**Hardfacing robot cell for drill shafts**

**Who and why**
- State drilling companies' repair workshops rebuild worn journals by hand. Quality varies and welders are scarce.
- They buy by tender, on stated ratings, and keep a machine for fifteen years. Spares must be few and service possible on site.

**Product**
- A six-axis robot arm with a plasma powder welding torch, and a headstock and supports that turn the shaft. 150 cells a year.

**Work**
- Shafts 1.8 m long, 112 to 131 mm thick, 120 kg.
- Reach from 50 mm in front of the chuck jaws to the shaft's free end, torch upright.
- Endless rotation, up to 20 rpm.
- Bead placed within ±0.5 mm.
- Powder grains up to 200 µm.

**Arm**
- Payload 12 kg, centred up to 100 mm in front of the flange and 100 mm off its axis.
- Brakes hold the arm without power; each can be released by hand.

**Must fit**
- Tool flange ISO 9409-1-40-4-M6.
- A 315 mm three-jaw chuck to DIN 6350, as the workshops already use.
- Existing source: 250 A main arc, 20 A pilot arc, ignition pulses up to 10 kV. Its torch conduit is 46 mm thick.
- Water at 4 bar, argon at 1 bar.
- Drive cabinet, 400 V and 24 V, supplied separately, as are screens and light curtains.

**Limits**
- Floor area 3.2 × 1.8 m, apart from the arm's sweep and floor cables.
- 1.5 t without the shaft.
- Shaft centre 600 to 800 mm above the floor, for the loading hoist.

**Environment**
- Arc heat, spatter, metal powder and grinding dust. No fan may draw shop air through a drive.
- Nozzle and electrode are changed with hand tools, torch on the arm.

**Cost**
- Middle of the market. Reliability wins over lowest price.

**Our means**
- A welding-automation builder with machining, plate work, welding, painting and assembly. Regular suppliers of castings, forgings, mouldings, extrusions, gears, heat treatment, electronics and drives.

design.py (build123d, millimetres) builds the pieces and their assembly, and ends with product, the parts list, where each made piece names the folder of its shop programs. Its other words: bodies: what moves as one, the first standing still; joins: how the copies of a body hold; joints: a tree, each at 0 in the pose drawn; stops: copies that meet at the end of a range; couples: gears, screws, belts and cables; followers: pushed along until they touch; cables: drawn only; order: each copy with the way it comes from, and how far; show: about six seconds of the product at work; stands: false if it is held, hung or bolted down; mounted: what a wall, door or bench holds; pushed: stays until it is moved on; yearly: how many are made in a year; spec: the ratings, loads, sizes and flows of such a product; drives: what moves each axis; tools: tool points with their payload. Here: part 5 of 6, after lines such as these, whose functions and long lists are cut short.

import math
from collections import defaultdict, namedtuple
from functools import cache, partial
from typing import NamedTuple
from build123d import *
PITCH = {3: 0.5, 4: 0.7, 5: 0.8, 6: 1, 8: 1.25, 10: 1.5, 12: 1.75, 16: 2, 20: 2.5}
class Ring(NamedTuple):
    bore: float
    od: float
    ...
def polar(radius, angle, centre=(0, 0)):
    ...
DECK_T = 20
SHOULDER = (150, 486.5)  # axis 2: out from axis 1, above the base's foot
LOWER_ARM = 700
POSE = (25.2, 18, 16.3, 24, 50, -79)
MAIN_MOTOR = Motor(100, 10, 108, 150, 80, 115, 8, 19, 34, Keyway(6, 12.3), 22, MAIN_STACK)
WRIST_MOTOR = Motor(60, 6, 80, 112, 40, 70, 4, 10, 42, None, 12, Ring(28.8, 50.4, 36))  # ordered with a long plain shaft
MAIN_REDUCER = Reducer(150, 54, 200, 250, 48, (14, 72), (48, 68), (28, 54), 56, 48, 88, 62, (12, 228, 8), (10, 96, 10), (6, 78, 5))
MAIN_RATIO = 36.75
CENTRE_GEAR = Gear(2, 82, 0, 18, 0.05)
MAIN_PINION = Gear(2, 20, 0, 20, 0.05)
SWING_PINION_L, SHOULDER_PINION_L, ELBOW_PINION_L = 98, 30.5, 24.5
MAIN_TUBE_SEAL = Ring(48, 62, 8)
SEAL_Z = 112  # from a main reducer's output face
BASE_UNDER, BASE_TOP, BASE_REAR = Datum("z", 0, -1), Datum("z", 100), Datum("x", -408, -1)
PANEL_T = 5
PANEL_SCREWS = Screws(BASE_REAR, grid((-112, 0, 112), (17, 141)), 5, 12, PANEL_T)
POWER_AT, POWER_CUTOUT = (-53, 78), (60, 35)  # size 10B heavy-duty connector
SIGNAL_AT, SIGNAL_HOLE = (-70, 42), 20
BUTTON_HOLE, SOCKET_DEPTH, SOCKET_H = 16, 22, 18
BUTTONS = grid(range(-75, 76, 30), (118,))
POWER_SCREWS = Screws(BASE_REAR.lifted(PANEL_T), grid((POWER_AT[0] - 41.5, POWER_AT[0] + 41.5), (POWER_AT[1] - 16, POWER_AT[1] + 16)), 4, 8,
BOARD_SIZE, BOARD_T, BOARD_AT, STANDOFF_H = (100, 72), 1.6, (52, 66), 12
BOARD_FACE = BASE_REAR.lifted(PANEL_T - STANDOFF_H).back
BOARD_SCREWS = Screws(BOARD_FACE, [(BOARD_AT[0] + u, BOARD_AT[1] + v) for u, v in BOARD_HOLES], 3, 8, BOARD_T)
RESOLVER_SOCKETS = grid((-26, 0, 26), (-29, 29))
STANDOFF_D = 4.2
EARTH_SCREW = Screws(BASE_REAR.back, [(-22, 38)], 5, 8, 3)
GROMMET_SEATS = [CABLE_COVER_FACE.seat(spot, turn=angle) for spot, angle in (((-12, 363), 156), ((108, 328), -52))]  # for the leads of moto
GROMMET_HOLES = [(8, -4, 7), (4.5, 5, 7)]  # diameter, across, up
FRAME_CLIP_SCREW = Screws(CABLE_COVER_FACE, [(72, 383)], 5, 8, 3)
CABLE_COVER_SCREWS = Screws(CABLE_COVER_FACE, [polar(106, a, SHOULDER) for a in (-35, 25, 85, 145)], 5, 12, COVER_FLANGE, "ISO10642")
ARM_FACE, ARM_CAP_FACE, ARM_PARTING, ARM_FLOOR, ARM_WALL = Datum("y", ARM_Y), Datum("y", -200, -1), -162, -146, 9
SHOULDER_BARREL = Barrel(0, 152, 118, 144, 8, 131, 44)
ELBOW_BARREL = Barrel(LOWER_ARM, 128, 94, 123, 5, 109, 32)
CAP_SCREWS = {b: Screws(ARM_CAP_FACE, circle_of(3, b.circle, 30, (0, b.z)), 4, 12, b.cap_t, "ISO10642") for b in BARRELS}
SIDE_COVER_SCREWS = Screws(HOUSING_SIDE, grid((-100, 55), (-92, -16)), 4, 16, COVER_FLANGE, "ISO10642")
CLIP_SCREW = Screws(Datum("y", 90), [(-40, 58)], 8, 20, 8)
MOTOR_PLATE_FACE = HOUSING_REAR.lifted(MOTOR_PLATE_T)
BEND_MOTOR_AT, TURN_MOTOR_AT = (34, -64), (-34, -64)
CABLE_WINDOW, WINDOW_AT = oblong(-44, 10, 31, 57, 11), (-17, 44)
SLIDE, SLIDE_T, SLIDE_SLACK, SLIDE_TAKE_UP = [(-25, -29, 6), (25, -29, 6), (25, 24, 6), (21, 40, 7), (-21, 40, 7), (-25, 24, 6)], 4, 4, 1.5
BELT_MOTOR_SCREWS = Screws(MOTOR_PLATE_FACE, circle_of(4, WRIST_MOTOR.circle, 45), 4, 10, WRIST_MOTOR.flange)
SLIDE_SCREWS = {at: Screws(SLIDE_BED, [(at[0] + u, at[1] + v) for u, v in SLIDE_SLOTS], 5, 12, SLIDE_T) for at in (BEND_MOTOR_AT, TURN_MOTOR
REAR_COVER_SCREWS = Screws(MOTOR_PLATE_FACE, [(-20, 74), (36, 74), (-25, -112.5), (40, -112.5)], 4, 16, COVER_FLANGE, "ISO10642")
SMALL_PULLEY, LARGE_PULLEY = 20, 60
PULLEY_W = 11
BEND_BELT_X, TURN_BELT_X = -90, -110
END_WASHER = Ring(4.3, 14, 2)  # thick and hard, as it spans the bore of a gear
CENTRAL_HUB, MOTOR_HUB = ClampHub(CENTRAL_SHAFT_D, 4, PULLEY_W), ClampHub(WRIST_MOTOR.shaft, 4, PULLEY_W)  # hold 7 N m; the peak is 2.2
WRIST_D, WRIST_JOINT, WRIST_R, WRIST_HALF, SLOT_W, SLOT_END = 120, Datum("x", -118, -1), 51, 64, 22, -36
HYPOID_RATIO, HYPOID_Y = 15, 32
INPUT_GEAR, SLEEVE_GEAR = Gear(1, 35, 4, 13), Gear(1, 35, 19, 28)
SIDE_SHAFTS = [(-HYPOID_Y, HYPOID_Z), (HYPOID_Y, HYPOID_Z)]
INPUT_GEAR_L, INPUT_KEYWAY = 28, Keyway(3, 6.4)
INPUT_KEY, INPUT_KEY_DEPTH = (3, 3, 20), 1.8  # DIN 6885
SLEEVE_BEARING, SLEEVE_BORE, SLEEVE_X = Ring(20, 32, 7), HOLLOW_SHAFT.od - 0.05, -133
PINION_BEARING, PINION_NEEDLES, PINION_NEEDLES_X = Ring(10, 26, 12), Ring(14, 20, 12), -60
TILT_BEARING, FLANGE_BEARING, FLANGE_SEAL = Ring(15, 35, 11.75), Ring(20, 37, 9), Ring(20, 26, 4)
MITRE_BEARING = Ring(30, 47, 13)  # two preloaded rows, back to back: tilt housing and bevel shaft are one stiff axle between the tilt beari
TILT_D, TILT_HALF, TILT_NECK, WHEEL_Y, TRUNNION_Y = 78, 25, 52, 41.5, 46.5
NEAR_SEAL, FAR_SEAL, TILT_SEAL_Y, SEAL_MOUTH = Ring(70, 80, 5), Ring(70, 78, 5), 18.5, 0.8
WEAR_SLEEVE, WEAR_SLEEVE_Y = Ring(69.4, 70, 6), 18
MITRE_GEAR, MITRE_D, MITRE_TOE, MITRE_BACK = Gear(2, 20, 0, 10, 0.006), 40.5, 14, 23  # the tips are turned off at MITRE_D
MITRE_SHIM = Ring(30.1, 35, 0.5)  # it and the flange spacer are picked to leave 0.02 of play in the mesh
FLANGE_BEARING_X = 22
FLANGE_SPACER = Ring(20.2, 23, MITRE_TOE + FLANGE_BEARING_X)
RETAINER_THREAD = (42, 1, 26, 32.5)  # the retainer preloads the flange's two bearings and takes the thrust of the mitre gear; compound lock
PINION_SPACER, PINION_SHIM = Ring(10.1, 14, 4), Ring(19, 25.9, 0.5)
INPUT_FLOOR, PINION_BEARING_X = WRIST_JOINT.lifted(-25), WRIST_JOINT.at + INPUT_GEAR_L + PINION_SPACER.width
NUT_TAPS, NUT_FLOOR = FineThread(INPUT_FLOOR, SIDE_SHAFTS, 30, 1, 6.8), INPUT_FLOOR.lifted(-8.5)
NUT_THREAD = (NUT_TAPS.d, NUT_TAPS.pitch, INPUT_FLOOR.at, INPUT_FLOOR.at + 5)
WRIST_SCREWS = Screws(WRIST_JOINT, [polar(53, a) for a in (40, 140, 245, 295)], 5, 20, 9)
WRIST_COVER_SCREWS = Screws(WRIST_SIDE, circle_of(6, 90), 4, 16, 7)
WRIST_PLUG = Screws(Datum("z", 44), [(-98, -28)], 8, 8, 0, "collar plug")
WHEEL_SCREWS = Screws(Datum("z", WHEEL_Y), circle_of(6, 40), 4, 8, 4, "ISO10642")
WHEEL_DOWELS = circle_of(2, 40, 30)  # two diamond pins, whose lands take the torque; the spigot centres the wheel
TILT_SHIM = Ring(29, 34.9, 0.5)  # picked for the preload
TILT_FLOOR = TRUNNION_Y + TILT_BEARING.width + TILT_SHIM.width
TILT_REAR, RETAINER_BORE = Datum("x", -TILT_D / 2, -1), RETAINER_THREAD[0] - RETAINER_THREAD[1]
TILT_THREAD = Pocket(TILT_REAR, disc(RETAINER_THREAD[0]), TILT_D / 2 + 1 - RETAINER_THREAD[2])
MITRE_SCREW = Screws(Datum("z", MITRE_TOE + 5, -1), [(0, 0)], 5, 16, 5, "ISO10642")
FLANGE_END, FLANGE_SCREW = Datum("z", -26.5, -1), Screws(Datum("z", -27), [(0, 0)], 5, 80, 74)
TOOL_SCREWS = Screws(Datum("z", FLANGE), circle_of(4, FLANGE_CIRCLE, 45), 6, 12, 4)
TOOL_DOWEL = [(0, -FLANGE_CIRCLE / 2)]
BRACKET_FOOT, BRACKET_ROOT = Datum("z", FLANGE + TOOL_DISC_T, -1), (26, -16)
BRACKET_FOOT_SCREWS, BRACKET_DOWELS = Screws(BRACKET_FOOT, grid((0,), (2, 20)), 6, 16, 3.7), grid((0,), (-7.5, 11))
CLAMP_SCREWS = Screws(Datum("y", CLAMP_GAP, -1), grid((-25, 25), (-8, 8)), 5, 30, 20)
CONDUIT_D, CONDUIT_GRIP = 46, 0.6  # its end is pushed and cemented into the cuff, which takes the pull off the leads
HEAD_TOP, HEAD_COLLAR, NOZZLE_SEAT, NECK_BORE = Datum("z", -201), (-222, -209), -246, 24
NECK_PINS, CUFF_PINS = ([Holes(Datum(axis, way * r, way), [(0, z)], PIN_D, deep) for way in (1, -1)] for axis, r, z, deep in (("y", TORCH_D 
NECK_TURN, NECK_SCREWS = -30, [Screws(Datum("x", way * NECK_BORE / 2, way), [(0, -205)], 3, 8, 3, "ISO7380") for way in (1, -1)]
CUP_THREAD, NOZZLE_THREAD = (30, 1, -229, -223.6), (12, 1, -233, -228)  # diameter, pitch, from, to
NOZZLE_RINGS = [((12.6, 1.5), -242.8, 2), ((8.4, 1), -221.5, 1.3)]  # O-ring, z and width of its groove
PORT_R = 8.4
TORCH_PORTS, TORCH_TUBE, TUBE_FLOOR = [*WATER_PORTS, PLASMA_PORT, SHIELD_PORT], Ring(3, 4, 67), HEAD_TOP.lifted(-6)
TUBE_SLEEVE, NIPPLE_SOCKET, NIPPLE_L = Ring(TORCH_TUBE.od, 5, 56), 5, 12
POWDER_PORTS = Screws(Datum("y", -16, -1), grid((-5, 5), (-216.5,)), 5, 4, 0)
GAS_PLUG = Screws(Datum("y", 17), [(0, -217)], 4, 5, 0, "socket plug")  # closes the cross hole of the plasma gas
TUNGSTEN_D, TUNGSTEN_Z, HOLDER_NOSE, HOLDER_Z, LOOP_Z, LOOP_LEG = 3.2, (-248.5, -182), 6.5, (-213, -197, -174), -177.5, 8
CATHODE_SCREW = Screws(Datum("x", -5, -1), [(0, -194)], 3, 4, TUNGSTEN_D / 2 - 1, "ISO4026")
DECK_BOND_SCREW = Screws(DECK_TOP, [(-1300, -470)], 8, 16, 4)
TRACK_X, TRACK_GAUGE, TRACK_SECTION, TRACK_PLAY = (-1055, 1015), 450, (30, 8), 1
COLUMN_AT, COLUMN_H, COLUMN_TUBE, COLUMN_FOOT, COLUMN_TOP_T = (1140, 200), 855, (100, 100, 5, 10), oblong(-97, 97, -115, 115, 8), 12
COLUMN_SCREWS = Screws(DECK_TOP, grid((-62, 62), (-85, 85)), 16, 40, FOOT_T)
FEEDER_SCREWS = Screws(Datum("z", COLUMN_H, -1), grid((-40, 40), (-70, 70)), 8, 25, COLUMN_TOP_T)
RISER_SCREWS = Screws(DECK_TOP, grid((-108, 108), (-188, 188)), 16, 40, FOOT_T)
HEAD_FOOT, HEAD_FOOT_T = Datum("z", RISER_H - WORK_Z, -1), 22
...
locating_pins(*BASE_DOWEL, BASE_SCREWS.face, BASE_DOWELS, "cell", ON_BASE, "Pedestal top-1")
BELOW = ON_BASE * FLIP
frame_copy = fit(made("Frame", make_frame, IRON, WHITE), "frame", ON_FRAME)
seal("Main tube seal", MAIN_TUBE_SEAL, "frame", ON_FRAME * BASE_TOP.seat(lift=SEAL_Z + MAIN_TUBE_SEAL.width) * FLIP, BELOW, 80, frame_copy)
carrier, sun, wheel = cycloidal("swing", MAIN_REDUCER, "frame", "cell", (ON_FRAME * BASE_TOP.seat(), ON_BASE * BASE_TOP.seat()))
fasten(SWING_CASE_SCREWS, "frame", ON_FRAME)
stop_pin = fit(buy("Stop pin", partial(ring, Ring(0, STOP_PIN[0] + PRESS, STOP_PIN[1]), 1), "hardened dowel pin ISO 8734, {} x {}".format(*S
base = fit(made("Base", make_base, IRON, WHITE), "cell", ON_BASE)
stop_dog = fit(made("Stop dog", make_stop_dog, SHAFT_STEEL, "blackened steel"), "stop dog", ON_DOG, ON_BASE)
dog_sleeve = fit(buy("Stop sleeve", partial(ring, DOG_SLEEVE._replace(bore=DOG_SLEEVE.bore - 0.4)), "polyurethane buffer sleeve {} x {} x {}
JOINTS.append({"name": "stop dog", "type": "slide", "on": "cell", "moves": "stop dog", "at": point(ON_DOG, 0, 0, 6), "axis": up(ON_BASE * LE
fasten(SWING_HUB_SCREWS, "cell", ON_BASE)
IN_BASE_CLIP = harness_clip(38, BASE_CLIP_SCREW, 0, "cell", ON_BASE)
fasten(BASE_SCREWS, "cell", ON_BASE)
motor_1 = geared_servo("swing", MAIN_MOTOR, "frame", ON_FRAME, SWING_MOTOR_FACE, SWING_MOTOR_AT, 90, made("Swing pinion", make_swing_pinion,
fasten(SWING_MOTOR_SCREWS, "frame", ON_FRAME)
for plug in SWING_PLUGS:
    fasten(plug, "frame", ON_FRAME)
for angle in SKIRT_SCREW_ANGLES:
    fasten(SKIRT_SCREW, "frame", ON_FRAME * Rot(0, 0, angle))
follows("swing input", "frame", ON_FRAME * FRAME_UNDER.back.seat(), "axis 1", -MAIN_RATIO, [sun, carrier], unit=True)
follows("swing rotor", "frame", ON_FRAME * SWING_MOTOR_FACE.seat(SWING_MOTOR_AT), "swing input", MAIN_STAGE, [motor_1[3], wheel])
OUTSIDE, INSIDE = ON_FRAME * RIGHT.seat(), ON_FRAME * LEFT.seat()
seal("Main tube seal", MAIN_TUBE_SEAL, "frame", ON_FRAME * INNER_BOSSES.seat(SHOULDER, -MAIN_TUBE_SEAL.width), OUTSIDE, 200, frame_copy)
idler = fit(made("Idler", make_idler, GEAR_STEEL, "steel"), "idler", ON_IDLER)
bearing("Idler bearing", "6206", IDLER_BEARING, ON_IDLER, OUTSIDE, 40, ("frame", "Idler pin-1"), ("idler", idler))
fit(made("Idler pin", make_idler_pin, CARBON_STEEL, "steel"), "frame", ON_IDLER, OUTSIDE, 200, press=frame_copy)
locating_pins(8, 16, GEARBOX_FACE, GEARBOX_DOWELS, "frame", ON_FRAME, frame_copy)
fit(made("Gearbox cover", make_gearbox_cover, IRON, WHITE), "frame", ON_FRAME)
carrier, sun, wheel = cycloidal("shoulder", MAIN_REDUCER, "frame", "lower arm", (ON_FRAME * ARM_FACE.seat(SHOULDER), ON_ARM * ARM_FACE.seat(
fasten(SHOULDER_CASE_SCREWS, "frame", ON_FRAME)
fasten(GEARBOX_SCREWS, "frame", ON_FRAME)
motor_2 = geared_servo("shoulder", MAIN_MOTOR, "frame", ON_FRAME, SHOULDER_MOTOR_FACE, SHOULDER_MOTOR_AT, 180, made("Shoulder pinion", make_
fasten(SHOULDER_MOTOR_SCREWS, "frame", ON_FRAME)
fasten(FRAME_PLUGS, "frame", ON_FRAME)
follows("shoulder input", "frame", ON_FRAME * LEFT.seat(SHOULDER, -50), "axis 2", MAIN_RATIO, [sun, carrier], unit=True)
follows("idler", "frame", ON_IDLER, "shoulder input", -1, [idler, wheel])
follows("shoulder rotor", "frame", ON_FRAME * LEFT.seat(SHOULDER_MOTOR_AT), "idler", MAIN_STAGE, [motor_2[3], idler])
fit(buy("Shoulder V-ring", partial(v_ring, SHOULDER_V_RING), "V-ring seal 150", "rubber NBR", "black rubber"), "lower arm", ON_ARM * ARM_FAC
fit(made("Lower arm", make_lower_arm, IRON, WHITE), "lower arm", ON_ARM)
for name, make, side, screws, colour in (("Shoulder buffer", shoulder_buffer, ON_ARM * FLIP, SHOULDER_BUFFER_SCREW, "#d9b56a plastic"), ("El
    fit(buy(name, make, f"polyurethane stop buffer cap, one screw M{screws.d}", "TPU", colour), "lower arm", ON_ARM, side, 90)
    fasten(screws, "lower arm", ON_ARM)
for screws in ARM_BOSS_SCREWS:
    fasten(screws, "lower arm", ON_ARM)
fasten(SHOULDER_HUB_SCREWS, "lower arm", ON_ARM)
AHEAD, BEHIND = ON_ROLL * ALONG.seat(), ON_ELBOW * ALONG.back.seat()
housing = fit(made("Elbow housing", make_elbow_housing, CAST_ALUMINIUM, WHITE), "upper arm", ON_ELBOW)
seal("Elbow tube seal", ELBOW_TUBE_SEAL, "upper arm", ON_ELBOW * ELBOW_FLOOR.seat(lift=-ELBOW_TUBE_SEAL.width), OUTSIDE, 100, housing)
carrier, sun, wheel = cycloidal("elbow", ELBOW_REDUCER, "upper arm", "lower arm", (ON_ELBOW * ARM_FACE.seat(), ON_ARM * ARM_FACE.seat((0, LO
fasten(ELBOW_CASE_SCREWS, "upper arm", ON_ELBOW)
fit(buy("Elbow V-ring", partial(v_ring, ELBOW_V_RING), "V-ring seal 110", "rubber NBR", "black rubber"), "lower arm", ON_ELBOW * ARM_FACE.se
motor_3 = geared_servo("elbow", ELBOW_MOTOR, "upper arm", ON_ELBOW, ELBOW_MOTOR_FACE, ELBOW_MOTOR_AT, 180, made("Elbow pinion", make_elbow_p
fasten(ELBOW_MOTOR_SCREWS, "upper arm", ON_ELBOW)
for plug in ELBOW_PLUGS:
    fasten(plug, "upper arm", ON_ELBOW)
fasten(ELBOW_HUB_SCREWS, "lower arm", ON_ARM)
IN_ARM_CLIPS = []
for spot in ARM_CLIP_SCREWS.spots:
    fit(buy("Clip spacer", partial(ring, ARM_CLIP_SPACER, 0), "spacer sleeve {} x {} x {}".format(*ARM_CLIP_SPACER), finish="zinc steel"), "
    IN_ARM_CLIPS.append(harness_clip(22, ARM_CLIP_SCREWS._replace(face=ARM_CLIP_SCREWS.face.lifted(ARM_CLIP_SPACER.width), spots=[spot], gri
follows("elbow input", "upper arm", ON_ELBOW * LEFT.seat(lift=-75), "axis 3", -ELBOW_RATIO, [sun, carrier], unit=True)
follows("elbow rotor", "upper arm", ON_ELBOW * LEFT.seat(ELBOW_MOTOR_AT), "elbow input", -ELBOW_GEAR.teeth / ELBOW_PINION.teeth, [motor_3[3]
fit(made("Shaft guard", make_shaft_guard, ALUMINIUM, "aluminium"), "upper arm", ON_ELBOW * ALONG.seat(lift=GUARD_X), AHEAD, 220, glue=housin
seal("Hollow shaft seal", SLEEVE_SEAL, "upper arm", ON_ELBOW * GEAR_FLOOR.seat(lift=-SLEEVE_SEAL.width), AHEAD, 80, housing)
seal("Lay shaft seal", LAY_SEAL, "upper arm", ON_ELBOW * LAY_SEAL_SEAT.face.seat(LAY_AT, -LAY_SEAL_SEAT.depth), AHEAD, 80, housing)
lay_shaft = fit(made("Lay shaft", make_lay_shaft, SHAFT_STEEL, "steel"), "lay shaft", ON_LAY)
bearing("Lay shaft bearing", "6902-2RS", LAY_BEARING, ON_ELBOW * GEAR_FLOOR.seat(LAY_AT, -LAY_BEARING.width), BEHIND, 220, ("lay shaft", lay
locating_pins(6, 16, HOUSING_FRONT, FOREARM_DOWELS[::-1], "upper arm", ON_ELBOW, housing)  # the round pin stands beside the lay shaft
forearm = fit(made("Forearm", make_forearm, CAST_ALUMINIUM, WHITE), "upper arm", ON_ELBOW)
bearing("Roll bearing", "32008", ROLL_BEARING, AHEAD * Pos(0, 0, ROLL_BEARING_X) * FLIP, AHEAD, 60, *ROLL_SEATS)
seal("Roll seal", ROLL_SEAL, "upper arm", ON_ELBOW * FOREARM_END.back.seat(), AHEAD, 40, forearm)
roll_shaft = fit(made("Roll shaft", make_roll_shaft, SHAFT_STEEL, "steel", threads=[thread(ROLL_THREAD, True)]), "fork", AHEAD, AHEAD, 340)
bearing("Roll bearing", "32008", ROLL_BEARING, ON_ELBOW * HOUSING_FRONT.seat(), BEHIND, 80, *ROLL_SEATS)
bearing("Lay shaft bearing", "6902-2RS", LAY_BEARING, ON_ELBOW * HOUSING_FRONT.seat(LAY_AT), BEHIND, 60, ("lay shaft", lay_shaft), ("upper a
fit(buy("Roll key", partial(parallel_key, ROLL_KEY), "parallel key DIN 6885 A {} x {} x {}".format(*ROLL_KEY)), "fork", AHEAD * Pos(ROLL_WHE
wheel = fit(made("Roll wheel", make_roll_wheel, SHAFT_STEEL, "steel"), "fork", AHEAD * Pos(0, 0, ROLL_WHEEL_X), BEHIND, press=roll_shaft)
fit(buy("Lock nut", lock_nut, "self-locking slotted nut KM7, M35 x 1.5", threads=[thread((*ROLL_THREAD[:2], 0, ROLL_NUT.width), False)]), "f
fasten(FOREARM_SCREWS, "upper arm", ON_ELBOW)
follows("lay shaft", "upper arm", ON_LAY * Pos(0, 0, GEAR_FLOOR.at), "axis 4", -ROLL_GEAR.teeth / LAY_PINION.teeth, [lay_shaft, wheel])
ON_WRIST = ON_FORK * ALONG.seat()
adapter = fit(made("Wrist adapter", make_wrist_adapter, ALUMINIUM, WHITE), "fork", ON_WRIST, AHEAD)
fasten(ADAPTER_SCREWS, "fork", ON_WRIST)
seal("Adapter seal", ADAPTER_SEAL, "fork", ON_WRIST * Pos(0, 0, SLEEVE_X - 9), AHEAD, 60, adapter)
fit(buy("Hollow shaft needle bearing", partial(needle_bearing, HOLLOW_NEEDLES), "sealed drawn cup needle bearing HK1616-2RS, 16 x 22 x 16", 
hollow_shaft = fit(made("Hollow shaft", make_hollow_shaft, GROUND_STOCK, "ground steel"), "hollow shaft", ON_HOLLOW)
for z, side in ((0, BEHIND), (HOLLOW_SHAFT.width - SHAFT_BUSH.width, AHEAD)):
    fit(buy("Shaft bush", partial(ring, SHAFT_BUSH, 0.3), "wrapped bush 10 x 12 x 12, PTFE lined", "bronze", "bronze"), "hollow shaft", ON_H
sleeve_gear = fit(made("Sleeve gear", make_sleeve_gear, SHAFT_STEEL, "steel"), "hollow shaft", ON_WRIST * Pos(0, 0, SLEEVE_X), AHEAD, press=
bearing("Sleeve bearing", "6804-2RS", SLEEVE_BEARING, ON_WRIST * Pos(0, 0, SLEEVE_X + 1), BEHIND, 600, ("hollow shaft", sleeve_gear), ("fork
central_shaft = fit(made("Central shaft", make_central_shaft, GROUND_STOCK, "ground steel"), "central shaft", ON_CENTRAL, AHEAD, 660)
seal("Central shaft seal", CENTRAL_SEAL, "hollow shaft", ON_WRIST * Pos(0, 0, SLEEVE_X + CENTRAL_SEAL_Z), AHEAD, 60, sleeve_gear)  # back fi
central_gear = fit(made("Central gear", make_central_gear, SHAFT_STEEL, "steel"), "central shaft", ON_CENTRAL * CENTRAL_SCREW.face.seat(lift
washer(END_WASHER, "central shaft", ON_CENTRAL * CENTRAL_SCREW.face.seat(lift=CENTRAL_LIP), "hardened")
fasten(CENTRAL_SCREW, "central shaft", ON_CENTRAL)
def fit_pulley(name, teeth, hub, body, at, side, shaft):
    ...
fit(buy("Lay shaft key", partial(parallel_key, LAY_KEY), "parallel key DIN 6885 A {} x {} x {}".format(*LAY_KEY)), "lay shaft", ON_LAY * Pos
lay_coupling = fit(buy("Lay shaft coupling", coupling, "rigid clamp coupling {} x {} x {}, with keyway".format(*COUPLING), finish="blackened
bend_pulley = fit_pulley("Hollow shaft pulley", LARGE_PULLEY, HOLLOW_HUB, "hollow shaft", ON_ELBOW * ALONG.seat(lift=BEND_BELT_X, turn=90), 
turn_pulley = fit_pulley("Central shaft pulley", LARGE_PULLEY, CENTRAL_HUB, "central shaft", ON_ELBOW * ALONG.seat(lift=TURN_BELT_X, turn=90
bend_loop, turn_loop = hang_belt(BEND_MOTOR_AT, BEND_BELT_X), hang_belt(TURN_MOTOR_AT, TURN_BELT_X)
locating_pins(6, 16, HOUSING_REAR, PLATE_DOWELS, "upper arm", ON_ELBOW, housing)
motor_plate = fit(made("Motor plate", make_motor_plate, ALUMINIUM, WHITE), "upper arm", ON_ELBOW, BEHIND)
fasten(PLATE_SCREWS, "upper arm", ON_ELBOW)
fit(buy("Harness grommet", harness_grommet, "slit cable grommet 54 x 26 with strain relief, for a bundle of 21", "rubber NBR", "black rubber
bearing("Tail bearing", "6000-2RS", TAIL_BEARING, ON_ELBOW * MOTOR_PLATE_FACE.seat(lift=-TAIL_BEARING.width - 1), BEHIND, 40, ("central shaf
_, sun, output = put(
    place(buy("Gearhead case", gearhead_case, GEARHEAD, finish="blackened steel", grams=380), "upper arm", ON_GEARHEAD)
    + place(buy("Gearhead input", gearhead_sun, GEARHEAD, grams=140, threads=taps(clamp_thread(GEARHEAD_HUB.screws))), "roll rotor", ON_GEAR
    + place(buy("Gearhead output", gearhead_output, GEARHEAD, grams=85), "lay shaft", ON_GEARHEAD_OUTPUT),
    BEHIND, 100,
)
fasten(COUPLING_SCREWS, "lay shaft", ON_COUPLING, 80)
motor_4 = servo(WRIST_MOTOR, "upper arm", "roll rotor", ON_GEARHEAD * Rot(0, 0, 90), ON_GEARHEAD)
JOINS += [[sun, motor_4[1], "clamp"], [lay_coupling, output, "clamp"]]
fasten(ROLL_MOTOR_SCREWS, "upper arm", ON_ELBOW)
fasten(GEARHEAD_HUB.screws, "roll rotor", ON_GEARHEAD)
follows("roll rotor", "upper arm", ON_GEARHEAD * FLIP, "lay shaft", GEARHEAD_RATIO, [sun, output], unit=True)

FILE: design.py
def belt_drive(axis, spot, belt_x, loop, shaft, large):
    at = ON_ELBOW * MOTOR_PLATE_FACE.seat(spot)
    aside()
    motor = servo(WRIST_MOTOR, "upper arm", f"{axis} rotor", at * Rot(0, 0, 180), at)
    fit(made("Motor slide", make_motor_slide, MILD_STEEL, "zinc steel"), "upper arm", ON_ELBOW * Pos(0, *spot), AHEAD)
    fasten(BELT_MOTOR_SCREWS, "upper arm", ON_ELBOW * Pos(0, *spot))
    seat = ON_ELBOW * ALONG.seat(spot, belt_x + PULLEY_W) * FLIP
    small = fit_pulley("Motor pulley", SMALL_PULLEY, MOTOR_HUB, f"{axis} rotor", seat, AHEAD, motor[1])
    bring(f"{axis} motor")
    by_way_of((ON_ELBOW, SLIDE_SLACK), (BEHIND, 200))
    fasten(SLIDE_SCREWS[spot], "upper arm", ON_ELBOW, 140)
    return motor, partial(follows, f"{axis} rotor", "upper arm", at * FLIP, shaft, None, [small, large], belt=loop)


motor_5, bend_belt = belt_drive("bend", BEND_MOTOR_AT, BEND_BELT_X, bend_loop, "hollow shaft", bend_pulley)
motor_6, turn_belt = belt_drive("turn", TURN_MOTOR_AT, TURN_BELT_X, turn_loop, "central shaft", turn_pulley)

# Axes 5 and 6
COVER_SIDE, FAR_SIDE, TILT_AHEAD, TILT_BEHIND = (ON_TILT * face.seat() for face in (RIGHT, LEFT, ALONG, ALONG.back))
ON_SPINDLE = ON_FLANGE * ALONG.seat()
ON_BEVEL = ON_TILT * LEFT.seat(turn=180 + 180 / MITRE_GEAR.teeth - POSE[5])
MITRE = "mitre gear of a lapped pair, module 2, 20 teeth, carburised, square bore"
for hand in ("left", "right"):  # the two meshes are mirror images, so axis 5 takes a left-hand set and axis 6 a right-hand one
    HYPOID = f"high-ratio hypoid reducer set, {hand}-hand, {HYPOID_RATIO} to 1, wheel 76, hardened and lapped"
    buy(f"Hypoid wheel {hand}", hypoid_wheel, HYPOID)
    buy(f"Hypoid pinion {hand}", hypoid_pinion, HYPOID, threads=taps(PINION_END.tapped()))
aside()
IN_FORK_THREADS = [{**thread(NUT_THREAD, False), "from": list(INPUT_FLOOR.point(spot)), "to": list(INPUT_FLOOR.point(spot, -NUT_TAPS.depth))} for spot in SIDE_SHAFTS]
fork = fit(made("Wrist fork", make_wrist_fork, CAST_ALUMINIUM, WHITE, threads=IN_FORK_THREADS), "fork", ON_FORK)
fit(buy("Tilt shim", partial(ring, TILT_SHIM, 0), "shim washer 29 x 35, from a set of 0.3 to 0.7"), "fork", FAR_SIDE * Pos(0, 0, TILT_FLOOR) * FLIP, COVER_SIDE, 130)
far_cone = bearing("Tilt bearing", "30202", TILT_BEARING, FAR_SIDE * Pos(0, 0, TRUNNION_Y), COVER_SIDE, 130, ("bevel shaft", "Bevel shaft-1"), ("fork", fork), "taper", cup_first=True)
aside()
driving_mitre = fit(buy("Driving mitre gear", partial(mitre_gear, False), MITRE + ", countersunk"), "bevel shaft", ON_BEVEL)
fit(buy("Mitre shim", partial(ring, MITRE_SHIM, 0), "shim washer 30 x 35, from a set of 0.3 to 0.7"), "bevel shaft", FAR_SIDE * Pos(0, 0, MITRE_BACK - MITRE_SHIM.width), FAR_SIDE, 30)
bearing("Mitre bearing", "3906", MITRE_BEARING, FAR_SIDE * Pos(0, 0, MITRE_BACK), FAR_SIDE, 30, ("bevel shaft", driving_mitre), ("tilt", "Tilt housing-1"), "double")
fit(made("Bevel shaft", make_bevel_shaft, SHAFT_STEEL, "steel"), "bevel shaft", ON_BEVEL, FAR_SIDE, press=driving_mitre)
fasten(MITRE_SCREW, "bevel shaft", ON_BEVEL)
fit(made("Wheel shim", make_wheel_shim, SHIM_STEEL, "steel"), "bevel shaft", ON_BEVEL, FAR_SIDE)
turn_wheel = fit("Hypoid wheel right", "bevel shaft", ON_BEVEL, FAR_SIDE)
fasten(WHEEL_SCREWS, "bevel shaft", ON_BEVEL)
put([far_cone], FAR_SIDE, 30)  # pressed on at the bench, and laid into its cup with the shaft
bring("bevel shaft", COVER_SIDE, 130)
tilt_seal("Far tilt seal", FAR_SEAL, FAR_SIDE, COVER_SIDE, 100, fork)
aside()
IN_TILT_THREAD = {**thread(RETAINER_THREAD, False), "from": list(TILT_REAR.point((0, 0))), "to": list(TILT_REAR.point((0, 0), -TILT_THREAD.depth))}
tilt_housing = fit(made("Tilt housing", make_tilt_housing, SHAFT_STEEL, WHITE, threads=[IN_TILT_THREAD]), "tilt", COVER_SIDE)
bearing("Flange bearing", "7904", FLANGE_BEARING, TILT_AHEAD * Pos(0, 0, FLANGE_BEARING_X), TILT_BEHIND, 80, ("flange", "Flange shaft-1"), ("tilt", tilt_housing), "angular")
aside()
driven_mitre = fit(buy("Driven mitre gear", partial(mitre_gear, True), MITRE + ", tapped", threads=taps(MITRE_THREAD._replace(thread=6.5))), "flange", ON_SPINDLE * FLIP)
bearing("Flange bearing", "7904", FLANGE_BEARING, TILT_BEHIND * Pos(0, 0, MITRE_BACK), TILT_BEHIND, 40, ("flange", driven_mitre), ("tilt", "Bearing retainer-1"), "angular")
fit(buy("Flange spacer", partial(ring, FLANGE_SPACER, 0), "ground spacer sleeve {} x {} x {}, from a set in steps of 0.02".format(*FLANGE_SPACER)), "flange", TILT_AHEAD * Pos(0, 0, -MITRE_TOE), TILT_AHEAD)
bring("driven mitre", TILT_BEHIND, 80)
fit(made("Bearing retainer", make_bearing_retainer, CARBON_STEEL, "blackened steel", threads=[thread(RETAINER_THREAD, True)]), "tilt", TILT_BEHIND, TILT_BEHIND, 30)
seal("Flange seal", FLANGE_SEAL, "tilt", TILT_AHEAD * Pos(0, 0, 36) * FLIP, TILT_AHEAD, 60, tilt_housing)
for side in (COVER_SIDE, FAR_SIDE):
    fit(buy("Wear sleeve", partial(ring, WEAR_SLEEVE, 0), "hard stainless shaft sleeve {} x {} x {}, plunge ground".format(*WEAR_SLEEVE), "stainless steel 420", "ground steel"), "tilt", side * Pos(0, 0, WEAR_SLEEVE_Y), side, press=tilt_housing)
bring("tilt housing", COVER_SIDE, 130)  # warmed, over the mitre bearing; both seals' lips are led onto the sleeves by a fitting cone
tilt_seal("Near tilt seal", NEAR_SEAL, COVER_SIDE, COVER_SIDE, 60, fork)
for spot in WHEEL_DOWELS:
    diamond(4, 8, WHEEL_SCREWS.face, spot, (0, 0), "tilt", COVER_SIDE, tilt_housing)
fit("Wheel shim", "tilt", COVER_SIDE, COVER_SIDE)
bend_wheel = fit("Hypoid wheel left", "tilt", COVER_SIDE, COVER_SIDE)
fasten(WHEEL_SCREWS, "tilt", COVER_SIDE)
aside()
fit(made("Wrist cover", make_wrist_cover, ALUMINIUM, WHITE), "fork", ON_FORK * RIGHT.seat())
fit("Tilt shim", "fork", COVER_SIDE * Pos(0, 0, TILT_FLOOR) * FLIP, FAR_SIDE, 30)
bearing("Tilt bearing", "30202", TILT_BEARING, COVER_SIDE * Pos(0, 0, TRUNNION_Y), FAR_SIDE, 30, ("tilt", tilt_housing), ("fork", "Wrist cover-1"), "taper")
bring("wrist cover", COVER_SIDE, 40)
fasten(WRIST_COVER_SCREWS, "fork", ON_FORK)
flange_shaft = fit(made("Flange shaft", make_flange_shaft, CARBON_STEEL, "blackened steel"), "flange", ON_SPINDLE, TILT_AHEAD, 100, press=driven_mitre)
fasten(FLANGE_SCREW, "flange", ON_SPINDLE)


def side_shaft(body, spot, hand, boss_first):
    """A hypoid pinion in its two bearings, with its input gear."""
    at = ON_FORK * ALONG.seat(spot, turn=meshed(INPUT_GEAR, (0, 0), 0, INPUT_GEAR, spot))
    needles = buy("Pinion needle bearing", partial(needle_bearing, PINION_NEEDLES), "drawn cup needle bearing HK1412, 14 x 20 x 12", "bearing steel")
    fit(needles, "fork", at * Pos(0, 0, PINION_NEEDLES_X), BEHIND, 90, press=fork)
    pinion = fit(f"Hypoid pinion {hand}", body, at, BEHIND, 110)
    on_bearing = at * Pos(0, 0, PINION_BEARING_X)
    fit(buy("Pinion shim", partial(ring, PINION_SHIM, 0), "shim washer 19 x 26, from a set of 0.3 to 0.7"), "fork", on_bearing * Pos(0, 0, PINION_BEARING.width), BEHIND)
    bearing("Pinion bearing", "3000", PINION_BEARING, on_bearing, BEHIND, 60, (body, pinion), ("fork", fork), "double")
    fit(made("Pinion nut", make_pinion_nut, CARBON_STEEL, "blackened steel", threads=[thread(NUT_THREAD, True)]), "fork", at, BEHIND)
    fit(buy("Pinion spacer", partial(ring, PINION_SPACER, 0), "ground spacer sleeve {} x {} x {}".format(*PINION_SPACER)), body, on_bearing * FLIP, BEHIND)
    key = buy("Input gear key", partial(parallel_key, INPUT_KEY), "parallel key DIN 6885 A {} x {} x {}".format(*INPUT_KEY))
    fit(key, body, at * Pos(PINION_BEARING.bore / 2 - INPUT_KEY_DEPTH, 0, PINION_KEY_Z), press=pinion)
    by_way_of((at * ALONG.seat(), 3), (BEHIND, 60))
    on_end = at * Pos(0, 0, WRIST_JOINT.at)
    gear = fit(made("Input gear", make_input_gear, SHAFT_STEEL, "steel"), body, on_end if boss_first else on_end * Pos(0, 0, INPUT_GEAR_L) * FLIP, BEHIND, press=pinion)
    washer(END_WASHER, body, at * PINION_END.face.seat(lift=0.5), "hardened")
    fasten(PINION_END, body, at)
    return on_bearing, pinion, gear


bend_at, bend_pinion, bend_gear = side_shaft("bend pinion", SIDE_SHAFTS[0], "left", True)
turn_at, turn_pinion, turn_gear = side_shaft("turn pinion", SIDE_SHAFTS[1], "right", False)
fasten(WRIST_PLUG, "fork", ON_FORK)
bring("wrist", AHEAD, 80)
for pair, side in ((WRIST_SCREWS.spots[:2], ON_FORK), (WRIST_SCREWS.spots[2:], ON_FORK * FLIP)):
    fasten(WRIST_SCREWS._replace(spots=pair), "fork", ON_FORK)
    by_way_of((BEHIND, 45), (side, 200))
# Each couple holds while the other wrist axes stand still; the controller adds the shares of axes 4 and 5
follows("bend pinion", "fork", bend_at, "axis 5", HYPOID_RATIO, [bend_pinion, bend_wheel], unit=True)
follows("hollow shaft", "fork", ON_WRIST * Pos(0, 0, SLEEVE_X), "bend pinion", -1, [sleeve_gear, bend_gear])
bend_belt()
follows("bevel shaft", "tilt", FAR_SIDE * Pos(0, 0, MITRE_BACK), "axis 6", 1, [driving_mitre, driven_mitre])
follows("turn pinion", "fork", turn_at, "bevel shaft", HYPOID_RATIO, [turn_pinion, turn_wheel], unit=True)
follows("central shaft", "fork", ON_WRIST * Pos(0, 0, SLEEVE_X), "turn pinion", -1, [central_gear, turn_gear])
turn_belt()
drive("axis 5", motor_5, 37, 80, 360, **{"with": "axis 4"})
drive("axis 6", motor_6, 17, 25, 500, **{"with": "axis 5"})  # the inverter holds the peak to what the mitre gears bear for good; the motor turns with axis 4 too

# Connector panel, board and covers
REARWARD, FORWARD = ON_BASE * BASE_REAR.seat(), ON_BASE * ALONG.seat()
ON_BOARD = ON_BASE * BOARD_FACE.seat(BOARD_AT)
aside()
panel = fit(made("Connector panel", make_connector_panel, MILD_STEEL, WHITE), "cell", ON_BASE)
SHAPES["Standoff"], PIECES["Standoff"] = partial(ring, Ring(3, STANDOFF_D, STANDOFF_H), 0), {"bought": f"STANDOFF M3x{STANDOFF_H}"}
for spot in BOARD_SCREWS.spots:
    fit("Standoff", "cell", ON_BASE * BOARD_FACE.seat(spot, -STANDOFF_H), REARWARD, press=panel)
fit(buy("Power connector", power_connector, "heavy-duty connector size 10B, 42 poles and earth, 400 V 10 A continuous, bulkhead housing", "aluminium", "#9a9da0 paint", 240), "cell", ON_BASE, REARWARD)
fasten(POWER_SCREWS, "cell", ON_BASE)

SIGNAL_CONNECTOR = ("Signal connector", "circular panel socket M20, 12 poles, 60 V 3 A", SIGNAL_HOLE)
through_wall(*SIGNAL_CONNECTOR, [ON_BASE * POWER_SCREWS.face.seat(SIGNAL_AT)], PANEL_T)
through_wall("Brake button", "panel push button 16 with guard collar, momentary, 24 V 2 A", BUTTON_HOLE, [ON_BASE * POWER_SCREWS.face.seat(spot) for spot in BUTTONS], PANEL_T, 6, "black plastic", guarded_button)
ON_EARTH = ON_BASE * EARTH_SCREW.face.seat(EARTH_SCREW.spots[0], turn=160)
fit(buy("Earth lug", earth_lug, "earth ring lug M5 on a toothed lock washer, 2.5 mm2", "brass", "zinc steel"), "cell", ON_EARTH, FORWARD)
fasten(EARTH_SCREW, "cell", ON_BASE)
fit(made("Measurement board", make_measurement_board, "FR4", "green"), "cell", ON_BOARD, FORWARD)
fasten(BOARD_SCREWS, "cell", ON_BASE)
bring("connector panel", REARWARD, 80)
fasten(PANEL_SCREWS, "cell", ON_BASE)
IN_FRAME_CLIP = harness_clip(22, FRAME_CLIP_SCREW, 55, "frame", ON_FRAME)
aside()
cable_cover = fit(made("Cable cover", make_cable_cover, CAST_ALUMINIUM, WHITE), "frame", ON_FRAME)
for seat in GROMMET_SEATS:
    fit(buy("Lead grommet", lead_grommet, "slit cable grommet for 8 and 4.5", "rubber NBR", "black rubber"), "frame", ON_FRAME * seat, OUTSIDE, 30, glue=cable_cover)
fit(buy("Foam collar", foam_collar, "self-adhesive closed-cell foam strip, 8 wide, trimmed to fit", "EPDM foam", "black rubber", 3), "frame", ON_FRAME, BELOW, 30, glue=cable_cover)
bring("cable cover", INSIDE, 220)
fasten(CABLE_COVER_SCREWS, "frame", ON_FRAME)
for name, make, screws, travel in (("Side cover", make_side_cover, SIDE_COVER_SCREWS, 60), ("Rear cover", make_rear_cover, REAR_COVER_SCREWS, 160)):
    fit(made(name, make, CAST_ALUMINIUM, WHITE), "upper arm", ON_ELBOW, ON_ELBOW * screws.face.seat(), travel)
    fasten(screws, "upper arm", ON_ELBOW)
for name, make, barrel in (("Shoulder cap", make_shoulder_cap, SHOULDER_BARREL), ("Elbow cap", make_elbow_cap, ELBOW_BARREL)):
    fit(made(name, make, ALUMINIUM, WHITE), "lower arm", ON_ARM * ARM_CAP_FACE.seat((0, barrel.z)), OUTSIDE)
    fasten(CAP_SCREWS[barrel], "lower arm", ON_ARM)
ON_CLIP = ON_ELBOW * CLIP_SCREW.face.seat(CLIP_SCREW.spots[0])
fit(buy("Conduit clip", conduit_clip, "conduit holder 48, one screw", "PA6", "black plastic"), "upper arm", ON_CLIP, INSIDE)
fasten(CLIP_SCREW, "upper arm", ON_ELBOW)

# Torch
UNDER_TORCH = ON_TORCH * FLIP
dowel(6, 16, TOOL_SCREWS.face, TOOL_DOWEL, "flange", ON_SPINDLE, flange_shaft)
aside()
bracket = fit(made("Torch bracket", make_torch_bracket, ALUMINIUM, WHITE), "flange", ON_SPINDLE)
fit(made("Clamp seat", make_clamp_seat, ALUMINIUM, WHITE), "flange", ON_TORCH, ON_TOOL * ALONG.seat(), weld=bracket)  # TIG fillets
locating_pins(4, 8, BRACKET_FOOT, BRACKET_DOWELS, "flange", ON_SPINDLE, bracket)
fit(made("Tool disc", make_tool_disc, ALUMINIUM, WHITE), "flange", ON_SPINDLE, ON_SPINDLE * FLIP)
fasten(BRACKET_FOOT_SCREWS, "flange", ON_SPINDLE)
bring("torch bracket", ON_SPINDLE, 40)
fasten(TOOL_SCREWS, "flange", ON_SPINDLE)
aside()
ON_NECK = ON_TORCH * Rot(0, 0, NECK_TURN)
buy("Hose nipple", hose_nipple, "solder hose nipple for 4 mm tube, with crimp ferrule for 6 mm hose", "brass", "brass")
TUBE_ENDS = [ON_TORCH * TUBE_FLOOR.seat(spot, TORCH_TUBE.width) for spot in TORCH_PORTS]
LOOP_ENDS = [ON_NECK * Pos(x, 0, LOOP_Z + PORT_R + LOOP_LEG) for x in (-PORT_R, PORT_R)]
head = fit(made("Torch head", make_torch_head, "copper", "nickel", threads=[thread(CUP_THREAD, True), thread(NOZZLE_THREAD, False)]), "flange", ON_TORCH)
for spot in TORCH_PORTS:  # silver soldered
    fit(made("Torch tube", make_torch_tube, "copper", "copper"), "flange", ON_TORCH * TUBE_FLOOR.seat(spot), ON_TORCH, solder=head)
    fit(buy("Tube sleeve", partial(ring, TUBE_SLEEVE, 0), "insulating sleeving 4 x 5, ptfe", "PTFE", "white plastic"), "flange", ON_TORCH * HEAD_TOP.seat(spot), ON_TORCH, 90)
sleeve = fit(buy("Cathode insulator", insulator, "alumina centring bush for a 3.2 plasma torch electrode", "ceramic", "white", 4), "flange", ON_TORCH, ON_TORCH, 130, glue=head)  # ceramic cement
aside()
holder = fit(made("Cathode holder", make_cathode_holder, "copper", "copper"), "flange", ON_NECK)
loop = fit(made("Cathode loop", make_cathode_loop, "copper", "copper"), "flange", ON_NECK, ON_TORCH, solder=holder)
for end in LOOP_ENDS:
    fit("Hose nipple", "flange", end, ON_TORCH, solder=loop)
bring("cathode holder", ON_TORCH, 100)
JOINS.append([holder, sleeve, "glue"])
for k, end in enumerate(TUBE_ENDS, 1):
    fit("Hose nipple", "flange", end, ON_TORCH, solder=f"Torch tube-{k}")
fit(buy("Cathode", electrode, "lanthanated tungsten electrode 3.2, cut and pointed"), "flange", ON_TORCH, UNDER_TORCH, 80)
fasten(CATHODE_SCREW, "flange", ON_NECK)
aside()
nozzle = fit(made("Nozzle", make_nozzle, "copper", "copper", threads=[thread(NOZZLE_THREAD, True)]), "flange", ON_TORCH)
for name, (size, z, _) in zip(("Lower nozzle O-ring", "Upper nozzle O-ring"), NOZZLE_RINGS):
    fit(buy(name, partial(o_ring, size), "O-ring {} x {}, fkm".format(*size), "rubber FKM", "black rubber"), "flange", ON_TORCH * Pos(0, 0, z), ON_TORCH)
bring("nozzle", UNDER_TORCH, 60)
fit(made("Gas cup", make_gas_cup, "copper", "copper", threads=[thread(CUP_THREAD, False)]), "flange", ON_TORCH, UNDER_TORCH)
fasten(GAS_PLUG, "flange", ON_TORCH)
ON_POWDER_PORTS = [ON_TORCH * POWDER_PORTS.face.seat(spot) for spot in POWDER_PORTS.spots]
for port in ON_POWDER_PORTS:
    fit(buy("Powder elbow", powder_elbow, "barbed swivel elbow M5, 4 mm hose", "brass", "brass", threads=[thread((5, PITCH[5], 0, -4), True)]), "flange", port, port)
neck = fit(made("Torch neck", make_torch_neck, LAMINATE, "#c9c6c2 plastic"), "flange", ON_NECK, ON_TORCH, 100)
for screws in NECK_SCREWS:
    fasten(screws, "flange", ON_NECK)
handle = fit(made("Torch handle", make_torch_handle, LAMINATE, "#ece7dc plastic"), "flange", ON_NECK, ON_TORCH, press=neck)
cuff = fit(made("Torch cuff", make_torch_cuff, "acetal (POM)", "#ece7dc plastic"), "flange", ON_NECK, ON_TORCH, press=handle)
cross_pins(NECK_PINS, "flange", ON_NECK, neck)
cross_pins(CUFF_PINS, "flange", ON_NECK, cuff)
bring("torch", ON_TORCH * RIGHT.seat(), 80)
fit(made("Clamp cap", make_clamp_cap, ALUMINIUM, WHITE), "flange", ON_TORCH * Rot(0, 0, 180), ON_TORCH * RIGHT.seat(), clamp=handle)
fasten(CLAMP_SCREWS, "flange", ON_TORCH)

# Headstock
TO_WORK, FROM_WORK = ON_HEAD * ALONG.seat(), ON_HEAD * ALONG.back.seat()
welded_stand("Riser", ON_RISER, make_riser_foot, make_riser_tube, make_riser_top)
bring("riser", ON_DECK)
bolt_down(RISER_SCREWS, ON_RISER)  # the spindle is lined up with the tracks at these screws
locating_pins(10, 20, HEAD_FOOT.back, HEAD_DOWELS, "cell", ON_HEAD, "Riser top-1")
head_housing = fit(made("Headstock housing", make_headstock_housing, IRON, WHITE), "cell", ON_HEAD, ON_DECK)
fasten(HEAD_SCREWS, "cell", ON_HEAD)
by_way_of((BELOW, 60), (FROM_WORK, 260))
seal("Main tube seal", MAIN_TUBE_SEAL, "cell", TO_WORK * Pos(0, 0, -SEAL_Z - MAIN_TUBE_SEAL.width), TO_WORK, 140, head_housing)
carrier, sun, wheel = cycloidal("spindle", MAIN_REDUCER, "cell", "spindle", (FROM_WORK, FROM_WORK), clocked=False)  # a dowel would bridge the isolator
bring("spindle reducer", TO_WORK)
fasten(HEAD_CASE_SCREWS, "cell", ON_HEAD)
fit(made("Headstock shield", make_headstock_shield, MILD_STEEL, WHITE), "cell", ON_HEAD, TO_WORK)
fasten(SHIELD_SCREWS, "cell", ON_HEAD)
fit(made("Index block", make_index_block, MILD_STEEL, WHITE), "cell", ON_HEAD, TO_WORK)
fasten(INDEX_SCREWS, "cell", ON_HEAD)
BOND_LUGS = []
for screws, frame, turned in ((BOND_SCREW, ON_HEAD, -45), (DECK_BOND_SCREW, ON_DECK, 0)):
    BOND_LUGS.append(frame * screws.face.seat(screws.spots[0], turn=turned))
    fit(buy("Bonding lug", bond_lug, "earth ring lug M8 on a toothed lock washer, 35 mm2", "copper", "zinc steel"), "cell", BOND_LUGS[-1], BOND_LUGS[-1])
    fasten(screws, "cell", frame)
motor_7 = geared_servo("spindle", MAIN_MOTOR, "cell", ON_HEAD, HEAD_MOTOR_FACE, HEAD_MOTOR_AT, 180, "Shoulder pinion", SHOULDER_PINION_L, meshed(CENTRE_GEAR, (0, 0), 0, MAIN_PINION, HEAD_MOTOR_AT))
fasten(HEAD_MOTOR_SCREWS, "cell", ON_HEAD)
fasten(HEAD_PLUGS, "cell", ON_HEAD, 120)
follows("spindle input", "cell", TO_WORK * Pos(0, 0, -70), "spindle", MAIN_RATIO, [sun, carrier], unit=True)
follows("spindle rotor", "cell", ON_HEAD * HEAD_MOTOR_FACE.back.seat(HEAD_MOTOR_AT), "spindle input", MAIN_STAGE, [motor_7[3], wheel])
drive("spindle", motor_7, 690, 1900, 120)
fit(made("Faceplate isolator", make_faceplate_isolator, LAMINATE, "#6b4a2e plastic"), "spindle", TO_WORK, TO_WORK)

fit(made("Faceplate", make_faceplate, MILD_STEEL, "steel", threads=taps(FACEPLATE_HOLES[-1])), "spindle", ON_HEAD, TO_WORK)
put(place(buy("Screw sleeve", screw_sleeve, "flanged insulating sleeve for M10, glass epoxy", LAMINATE, "#b9b27a plastic"), "spindle", *[ON_HEAD * SLEEVE_SEAT.seat(spot) for spot in SLEEVE_HOLES.spots]), TO_WORK)
for spot in SLEEVE_HOLES.spots:
    washer(FACEPLATE_WASHER, "spindle", ON_HEAD * SLEEVE_SEAT.seat(spot, SLEEVE_COLLAR.width))
fasten(FACEPLATE_SCREWS, "spindle", ON_HEAD)
fit(made("Return rod", make_return_rod, "copper", "copper", threads=[thread(RETURN_THREAD, True)]), "spindle", TO_WORK, FROM_WORK, 320)
fit(buy("Weld return brush", brush_holder, "rotary weld return 500 A with sprung copper-graphite brushes, insulated foot", "brass", "brass", 1150), "cell", ON_HEAD, FROM_WORK, 180)
fasten(BRUSH_SCREWS, "cell", ON_HEAD)
fit(made("Headstock back", make_headstock_back, MILD_STEEL, WHITE), "cell", ON_HEAD, FROM_WORK, 120)
fasten(BACK_PLATE_SCREWS, "cell", ON_HEAD)
fit(made("Motor hood", make_motor_hood, CAST_ALUMINIUM, WHITE), "cell", ON_HEAD, FROM_WORK, 120)
fasten(HOOD_SCREWS, "cell", ON_HEAD)
aside()
fit(buy("Terminal box", terminal_box, "flanged terminal enclosure 200 x 195 x 104", "aluminium", WHITE, 1500), "cell", ON_HEAD)
HEAD_SOCKETS = ("Motor socket", "circular panel socket M25, 6 poles and earth, 400 V 20 A"), SIGNAL_CONNECTOR[:2], ("Weld socket", "insulated bayonet welding socket M32, 500 A")
for socket, (hole, spot) in zip(HEAD_SOCKETS, TERMINAL_HOLES):
    through_wall(*socket, hole, [ON_HEAD * TERMINAL_SIDE.seat(spot)], TERMINAL_WALL)
bring("terminal box", FROM_WORK, 260)
fasten(TERMINAL_SCREWS, "cell", ON_HEAD)
CHUCK = "three-jaw scroll chuck 315, DIN 6350, front mounted"
put(
    place(buy("Chuck body", chuck_body, CHUCK, finish="#7d6f66 paint", grams=36000), "spindle", ON_HEAD)
    + place(buy("Chuck jaw", chuck_jaw, CHUCK, grams=2200), "spindle", *[ON_HEAD * CHUCK_SCREWS.face.seat(turn=angle) for angle in JAW_ANGLES]),
    TO_WORK,
)
fasten(CHUCK_SCREWS, "spindle", ON_HEAD)

# Steady, pipe stand and work
BOTH_WAYS = [ON_STEADY, ON_STEADY * Rot(0, 0, 180)]
aside()
top = fit(made("Carriage top", make_carriage_top, MILD_STEEL, RED), "carriage", ON_STEADY)
for name, make in (("Carriage end", make_carriage_end), ("Carriage side", make_carriage_side)):
    for at in BOTH_WAYS:
        fit(made(name, make, MILD_STEEL, RED), "carriage", at, BELOW, 170, weld=top)
ON_LOCK = ON_STEADY * Pos(LOCK_AT)
lock_boss = fit(made("Lock boss", make_lock_boss, MILD_STEEL, RED), "carriage", ON_LOCK, ON_DECK, weld=top)
lock_tube = fit(made("Lock tube", make_lock_tube, MILD_STEEL, RED), "carriage", ON_LOCK, BELOW, 170, weld=top)
buy("Track roller", track_roller, "stud track roller 40 x 20, M12", threads=[thread((12, PITCH[12], STEADY_T - 1, 22), True)])
SHAPES["Nut M12"], PIECES["Nut M12"] = partial(nut, 12, 18, 10.8), {"bought": "ISO4032 M12"}
for at in BOTH_WAYS:
    put(place(made("Roller bracket", make_roller_bracket, MILD_STEEL, RED), "carriage", *[at * Pos(x, 0) for x, _ in ROLLERS]), BELOW)
    fasten(CARRIAGE_END_SCREWS, "carriage", at)
    put(place("Track roller", "carriage", *[at * ROLLER_FACE.seat(spot) for spot in ROLLERS]), at * RIGHT.seat())
    put(place("Nut M12", "carriage", *[at * CARRIAGE_END.seat(spot) for spot in ROLLERS]), at * LEFT.seat())
aside()
flange = fit(made("Steady flange", make_steady_flange, MILD_STEEL, RED), "carriage", ON_STEADY)
post = fit(made("Steady post", make_steady_post, MILD_STEEL, RED, threads=[thread(LIFT_THREAD, False)]), "carriage", ON_STEADY, ON_DECK, weld=flange)
for angle in (30, 150, 270):
    fit(made("Gusset", make_gusset, MILD_STEEL, RED), "carriage", ON_STEADY * Rot(0, 0, angle), ON_STEADY * Rot(0, 0, angle) * ALONG.seat(), 120, weld=[flange, post])
bring("steady post", ON_DECK)
fasten(STEADY_SCREWS, "carriage", ON_STEADY)
shoe = fit(made("Lock shoe", make_lock_shoe, MILD_STEEL, RED, threads=taps(SHOE_THREAD._replace(thread=WEDGE_Z - SHOE_FOOT.at))), "shoe", ON_LOCK, BELOW, 80)
lock_screw = fit(made("Lock screw", make_lock_screw, CARBON_STEEL, "blackened steel", threads=[thread(LOCK_THREAD, True)]), "lock", ON_LOCK, ON_DECK, 230)
lock_wheel = fit(buy("Handwheel", handwheel, f"spoked handwheel DIN 950, 100, bore {HANDWHEEL_BORE}", "cast iron", "blackened steel"), "lock", ON_LOCK * Pos(0, 0, HANDWHEEL_Z), ON_DECK)
cross_pins([HANDWHEEL_PIN], "lock", ON_LOCK, [lock_screw, lock_wheel])
bring("carriage", ON_DECK)
aside()
lift_screw = fit(made("Lift screw", make_lift_screw, MILD_STEEL, RED, threads=[thread((*LIFT_THREAD[:2], 270, 357), True)]), "cradle", ON_STEADY)
floor = fit(made("Cradle floor", make_cradle_floor, MILD_STEEL, RED), "cradle", ON_STEADY, ON_DECK, weld=lift_screw)
ends = [fit(made("Cradle end", make_cradle_end, MILD_STEEL, RED), "cradle", at, at * LEFT.seat(), weld=floor) for at in BOTH_WAYS]
for at in BOTH_WAYS:
    fit(made("Cradle side", make_cradle_side, MILD_STEEL, RED), "cradle", at, at * ALONG.seat(), weld=ends)
buy("Catch roller", catch_roller, "steel conveyor roller {} x {}, axle 20".format(*CATCH_ROLLER), grams=3000)
for y in (CRADLE_NOTCHES[1], CRADLE_NOTCHES[4]):  # each axle lies on the bottom of its notches
    fit("Catch roller", "cradle", ON_STEADY * Pos(0, y, CRADLE_Z[1] - 2 - NOTCH_R + CATCH_AXLE[0] / 2), ON_DECK, rests=["Cradle side-1", "Cradle side-2"])
bring("cradle", ON_DECK, 100)
# The steady stands idle, with its two loose rollers low enough to swing round under the work; its lift is set in half turns. With the work
# and the pipe stand lifted away, its cradle screws right out and its carriage runs on until it meets the riser
JOINTS += [
    {"name": "steady travel", "type": "slide", "on": "cell", "moves": "carriage", "at": point(ON_STEADY, 0, 0, TRACK_SECTION[1]), "axis": [1, 0, 0], "range": [0, STEADY_RUN], "lifts_off": True, "after": {"steady lock": 360, "lock shoe": SHOE_DROP}, "holds_by": [shoe, "Track-1"]},
    {"name": "steady lift", "type": "screw", "on": "carriage", "moves": "cradle", "at": point(ON_STEADY, 0, 0, 320), "axis": [0, 0, 1], "pitch": LIFT_THREAD[1], "range": [-1800, 720], "holds_by": [lift_screw, post]},
    {"name": "lock shoe", "type": "slide", "on": "carriage", "moves": "shoe", "at": point(ON_LOCK, 0, 0, WEDGE_Z), "axis": [0, *polar(1, -WEDGE_ANGLE)], "range": [0, SHOE_DROP], "after": {"steady lock": 360}, "holds_by": [shoe, lock_tube]},
    {"name": "steady lock", "type": "screw", "on": "shoe", "moves": "lock", "at": point(ON_LOCK, 0, 0, 20), "axis": [0, 0, 1], "pitch": LOCK_THREAD[1], "range": [0, 20 * 360], "comes_out": True, "holds_by": [lock_screw, lock_boss]},
]
STAND = "tripod pipe stand with roller head, 1100 kg"
stand, stand_nut, _ = put(
    place(buy("Pipe stand", stand_frame, STAND, finish="black paint", grams=7000), "cell", ON_STAND)
    + place(buy("Pipe stand handle", stand_handle, STAND, finish="#e8cf3a paint", grams=540, threads=[thread((28, 5, 495, 518), False)]), "cell", ON_STAND)
    + place(buy("Pipe stand head", stand_head, STAND, finish="zinc steel", grams=2400, threads=[thread((28, 5, 420, 580), True)]), "cell", ON_STAND),
    ON_DECK * ALONG.back.seat(), 300,
)
JOINS += [[stand, deck, "rests"], [stand_nut, stand, "rests"]]
fit(buy("Drill shaft", drill_shaft, "turbodrill shaft, the work", finish="#6b6866 paint", prop=True), "spindle", TO_WORK)
by_way_of((TO_WORK, 140), (ON_DECK, 40), (ON_DECK * RIGHT.seat(), 700))

# Powder feeder
welded_stand("Column", ON_COLUMN, make_column_foot, make_column_tube, make_column_top)
bring("column", ON_DECK)
bolt_down(COLUMN_SCREWS, ON_COLUMN)
FEEDER = "twin-hopper wheel powder feeder, 24 V 60 W"
put(
    place(buy("Feeder body", feeder_body, FEEDER, "aluminium", "black paint", 7000, threads=taps(FEEDER_SCREWS.tapped())), "cell", ON_COLUMN)
    + place(buy("Feeder hopper", feeder_hopper, FEEDER, "aluminium", "#26282c paint", 3000), "cell", *[ON_COLUMN * Pos(0, y, COLUMN_H + 150) for y in (-35, 135)]),
    ON_DECK,
)
fasten(FEEDER_SCREWS, "cell", ON_COLUMN)

# ---------------------------------------------------------------- cables and hoses


def via(body, frame, at, way):
    start = (frame * Pos(at)).position
    return body, start, ((frame * Pos(Vector(at) + Vector(way))).position - start).normalized()


def cable(d, finish, *stations):
    return {"d": d, "finish": finish, "through": [[body, [round(v, 2) for v in at], [round(v, 3) for v in way]] for body, at, way in stations]}


def in_bundle(stations, radius, angle):
    """The stations of one cable that lies beside the middle of a bundle."""
    beside, strand = Vector(0, 0, 1), []
    for body, at, way in stations:
        last = strand[-1][2] if strand else way
        beside -= (last + way) * (beside.dot(way) / (1 + last.dot(way)))
        u, v = polar(radius, angle)
        strand.append((body, at + beside * u + way.cross(beside) * v, way))
    return strand


X, Y, Z = Vector(1, 0, 0), Vector(0, 1, 0), Vector(0, 0, 1)
in_base, in_frame, in_arm, in_elbow = partial(via, "cell", ON_BASE), partial(via, "frame", ON_FRAME), partial(via, "lower arm", ON_ARM), partial(via, "upper arm", ON_ELBOW)
on_deck, in_head, on_torch = partial(via, "cell", ON_DECK), partial(via, "cell", ON_HEAD), partial(via, "flange", ON_TORCH)
THROUGH_AXIS_1 = [in_base((-220, 0, 42), X), via("cell", IN_BASE_CLIP, (0, 0, 0), X), in_base((-50, 0, 38), X), in_base((0, 0, 88), Z), in_frame((0, 0, 212), Z), in_frame((12, 40, 282), (0.15, 0.55, 0.8))]
THROUGH_AXIS_3 = THROUGH_AXIS_1 + [
    via("frame", IN_FRAME_CLIP, (0, 0, 0), X), in_frame((122, 58, 460), (0.7, 0, 0.7)), in_frame((SHOULDER[0], 14, SHOULDER[1]), -Y),
    in_arm((0, -140, 0), -Y), via("lower arm", IN_ARM_CLIPS[0], (0, 0, 0), -X), in_arm((0, -165, 280), Z), via("lower arm", IN_ARM_CLIPS[1], (0, 0, 0), -X), in_arm((0, -138, LOWER_ARM), Y), in_elbow((0, -44, 0), Y),
]
TO_REAR = THROUGH_AXIS_3 + [in_elbow((-8, -14, 26), (-0.4, 0.4, 0.8)), in_elbow((-62, -14, 50), -X), in_elbow((MOTOR_PLATE_FACE.at, *WINDOW_AT), -X)]


def by_grommet(seat, inside, outside):
    """The last stations of a power lead and of a resolver lead that leave the cable cover side by side."""
    return [[via("frame", ON_FRAME * seat, Vector(at) + (0, y, z), way) for at, way in (*inside, ((-5, 0, 0), X), ((9, 0, 0), X), outside)] for _, y, z in GROMMET_HOLES]


HARNESS = [  # motor, body, way, place in the bundle (radius of the power lead, of the resolver lead, angle), last stations of both
    (motor_1, "frame", THROUGH_AXIS_1, (14, 13, 0), by_grommet(GROMMET_SEATS[0], [((-40, -18, 22), (0.2, 0.7, -0.6))], ((95, -40, 30), (0.9, -0.4, 0)))),
    (motor_2, "frame", THROUGH_AXIS_1, (14, 13, 180), by_grommet(GROMMET_SEATS[1], [((-48, 20, 2), (0.6, -0.8, 0))], ((62, -38, 14), (0.5, -0.85, 0.2)))),
    (motor_3, "upper arm", THROUGH_AXIS_3, (4.4, 8, 0), [[in_elbow((0, 0, -15), Y)]] * 2),
    (motor_4, "upper arm", TO_REAR, (4.4, 8, 90), [[]] * 2),
    (motor_5, "upper arm", TO_REAR, (4.4, 8, 180), [[in_elbow((x, 4, -4), (-0.2, 0.5, -0.8))] for x in (-150, -156)]),
    (motor_6, "upper arm", TO_REAR, (4.4, 8, 270), [[in_elbow((x, -26, 6), (-0.2, -0.2, -1))] for x in (-150, -156)]),
]
CABLES = []
for k, (motor, body, way, (power_r, signal_r, angle), (power_last, signal_last)) in enumerate(HARNESS):
    power_plug, signal_plug = (via(body, plug, (0, 0, 0), -X) for plug in motor[2])
    pin = (POWER_SCREWS.face.at + SOCKET_DEPTH, POWER_AT[0] + 9.5 * (k - 2.5), POWER_AT[1] - 8)
    CABLES += [
        cable(8 if k < 2 else 6, "orange rubber", in_base(pin, X), *in_bundle(way, power_r, angle), *power_last, power_plug),
        cable(4.5, "green rubber", via("cell", ON_BOARD, (*RESOLVER_SOCKETS[k], BOARD_T), Z), *in_bundle(way, signal_r, angle + 45), *signal_last, signal_plug),
        cable(3, "black rubber", in_base((*pin[:2], POWER_AT[1] + 8), X), in_base((pin[0] + 26, (pin[1] + BUTTONS[k][0]) / 2, 102), (0, BUTTONS[k][0] - pin[1], 32)), in_base((pin[0], *BUTTONS[k]), -X)),  # two cores
    ]
ON_FLOOR = CONDUIT_D / 2 - DECK_T
CONDUIT = [
    *[on_deck((x, y, ON_FLOOR), (*polar(1, heading), 0)) for x, y, heading in ((1360, -470, 100), (1296, 260, 92), (1235, 500, 130), (930, 620, 175), (-200, 470, 190))],
    on_deck((-385, 320, 170), (0, -0.3, 1)), on_deck((-225, 240, 820), (0.4, 0, 1)), in_arm((-162, -23, 200), (0, 0.25, 1)),
    in_elbow((-240, 95, -310), (-0.55, 0.2, 0.8)), in_elbow((-290, 128, -40), (0.3, 0, 1)), via("upper arm", ON_CLIP, (-24, 0, CLIP_RISE), X),
    in_elbow((140, 136, -20), (1, -0.1, -0.5)), in_elbow((290, 100, -38), (1, -0.2, 0.4)),
]
ARCH = [CONDUIT[-1], in_elbow((405, 90, 96), (0.6, 0, 0.8)), on_torch((-44, 62, 364), (0.7, -0.65, -0.3)), on_torch((18, 5, 255), (0, -0.1, -1)), on_torch((0, 0, 140), -Z), on_torch((0, 0, 101), -Z)]
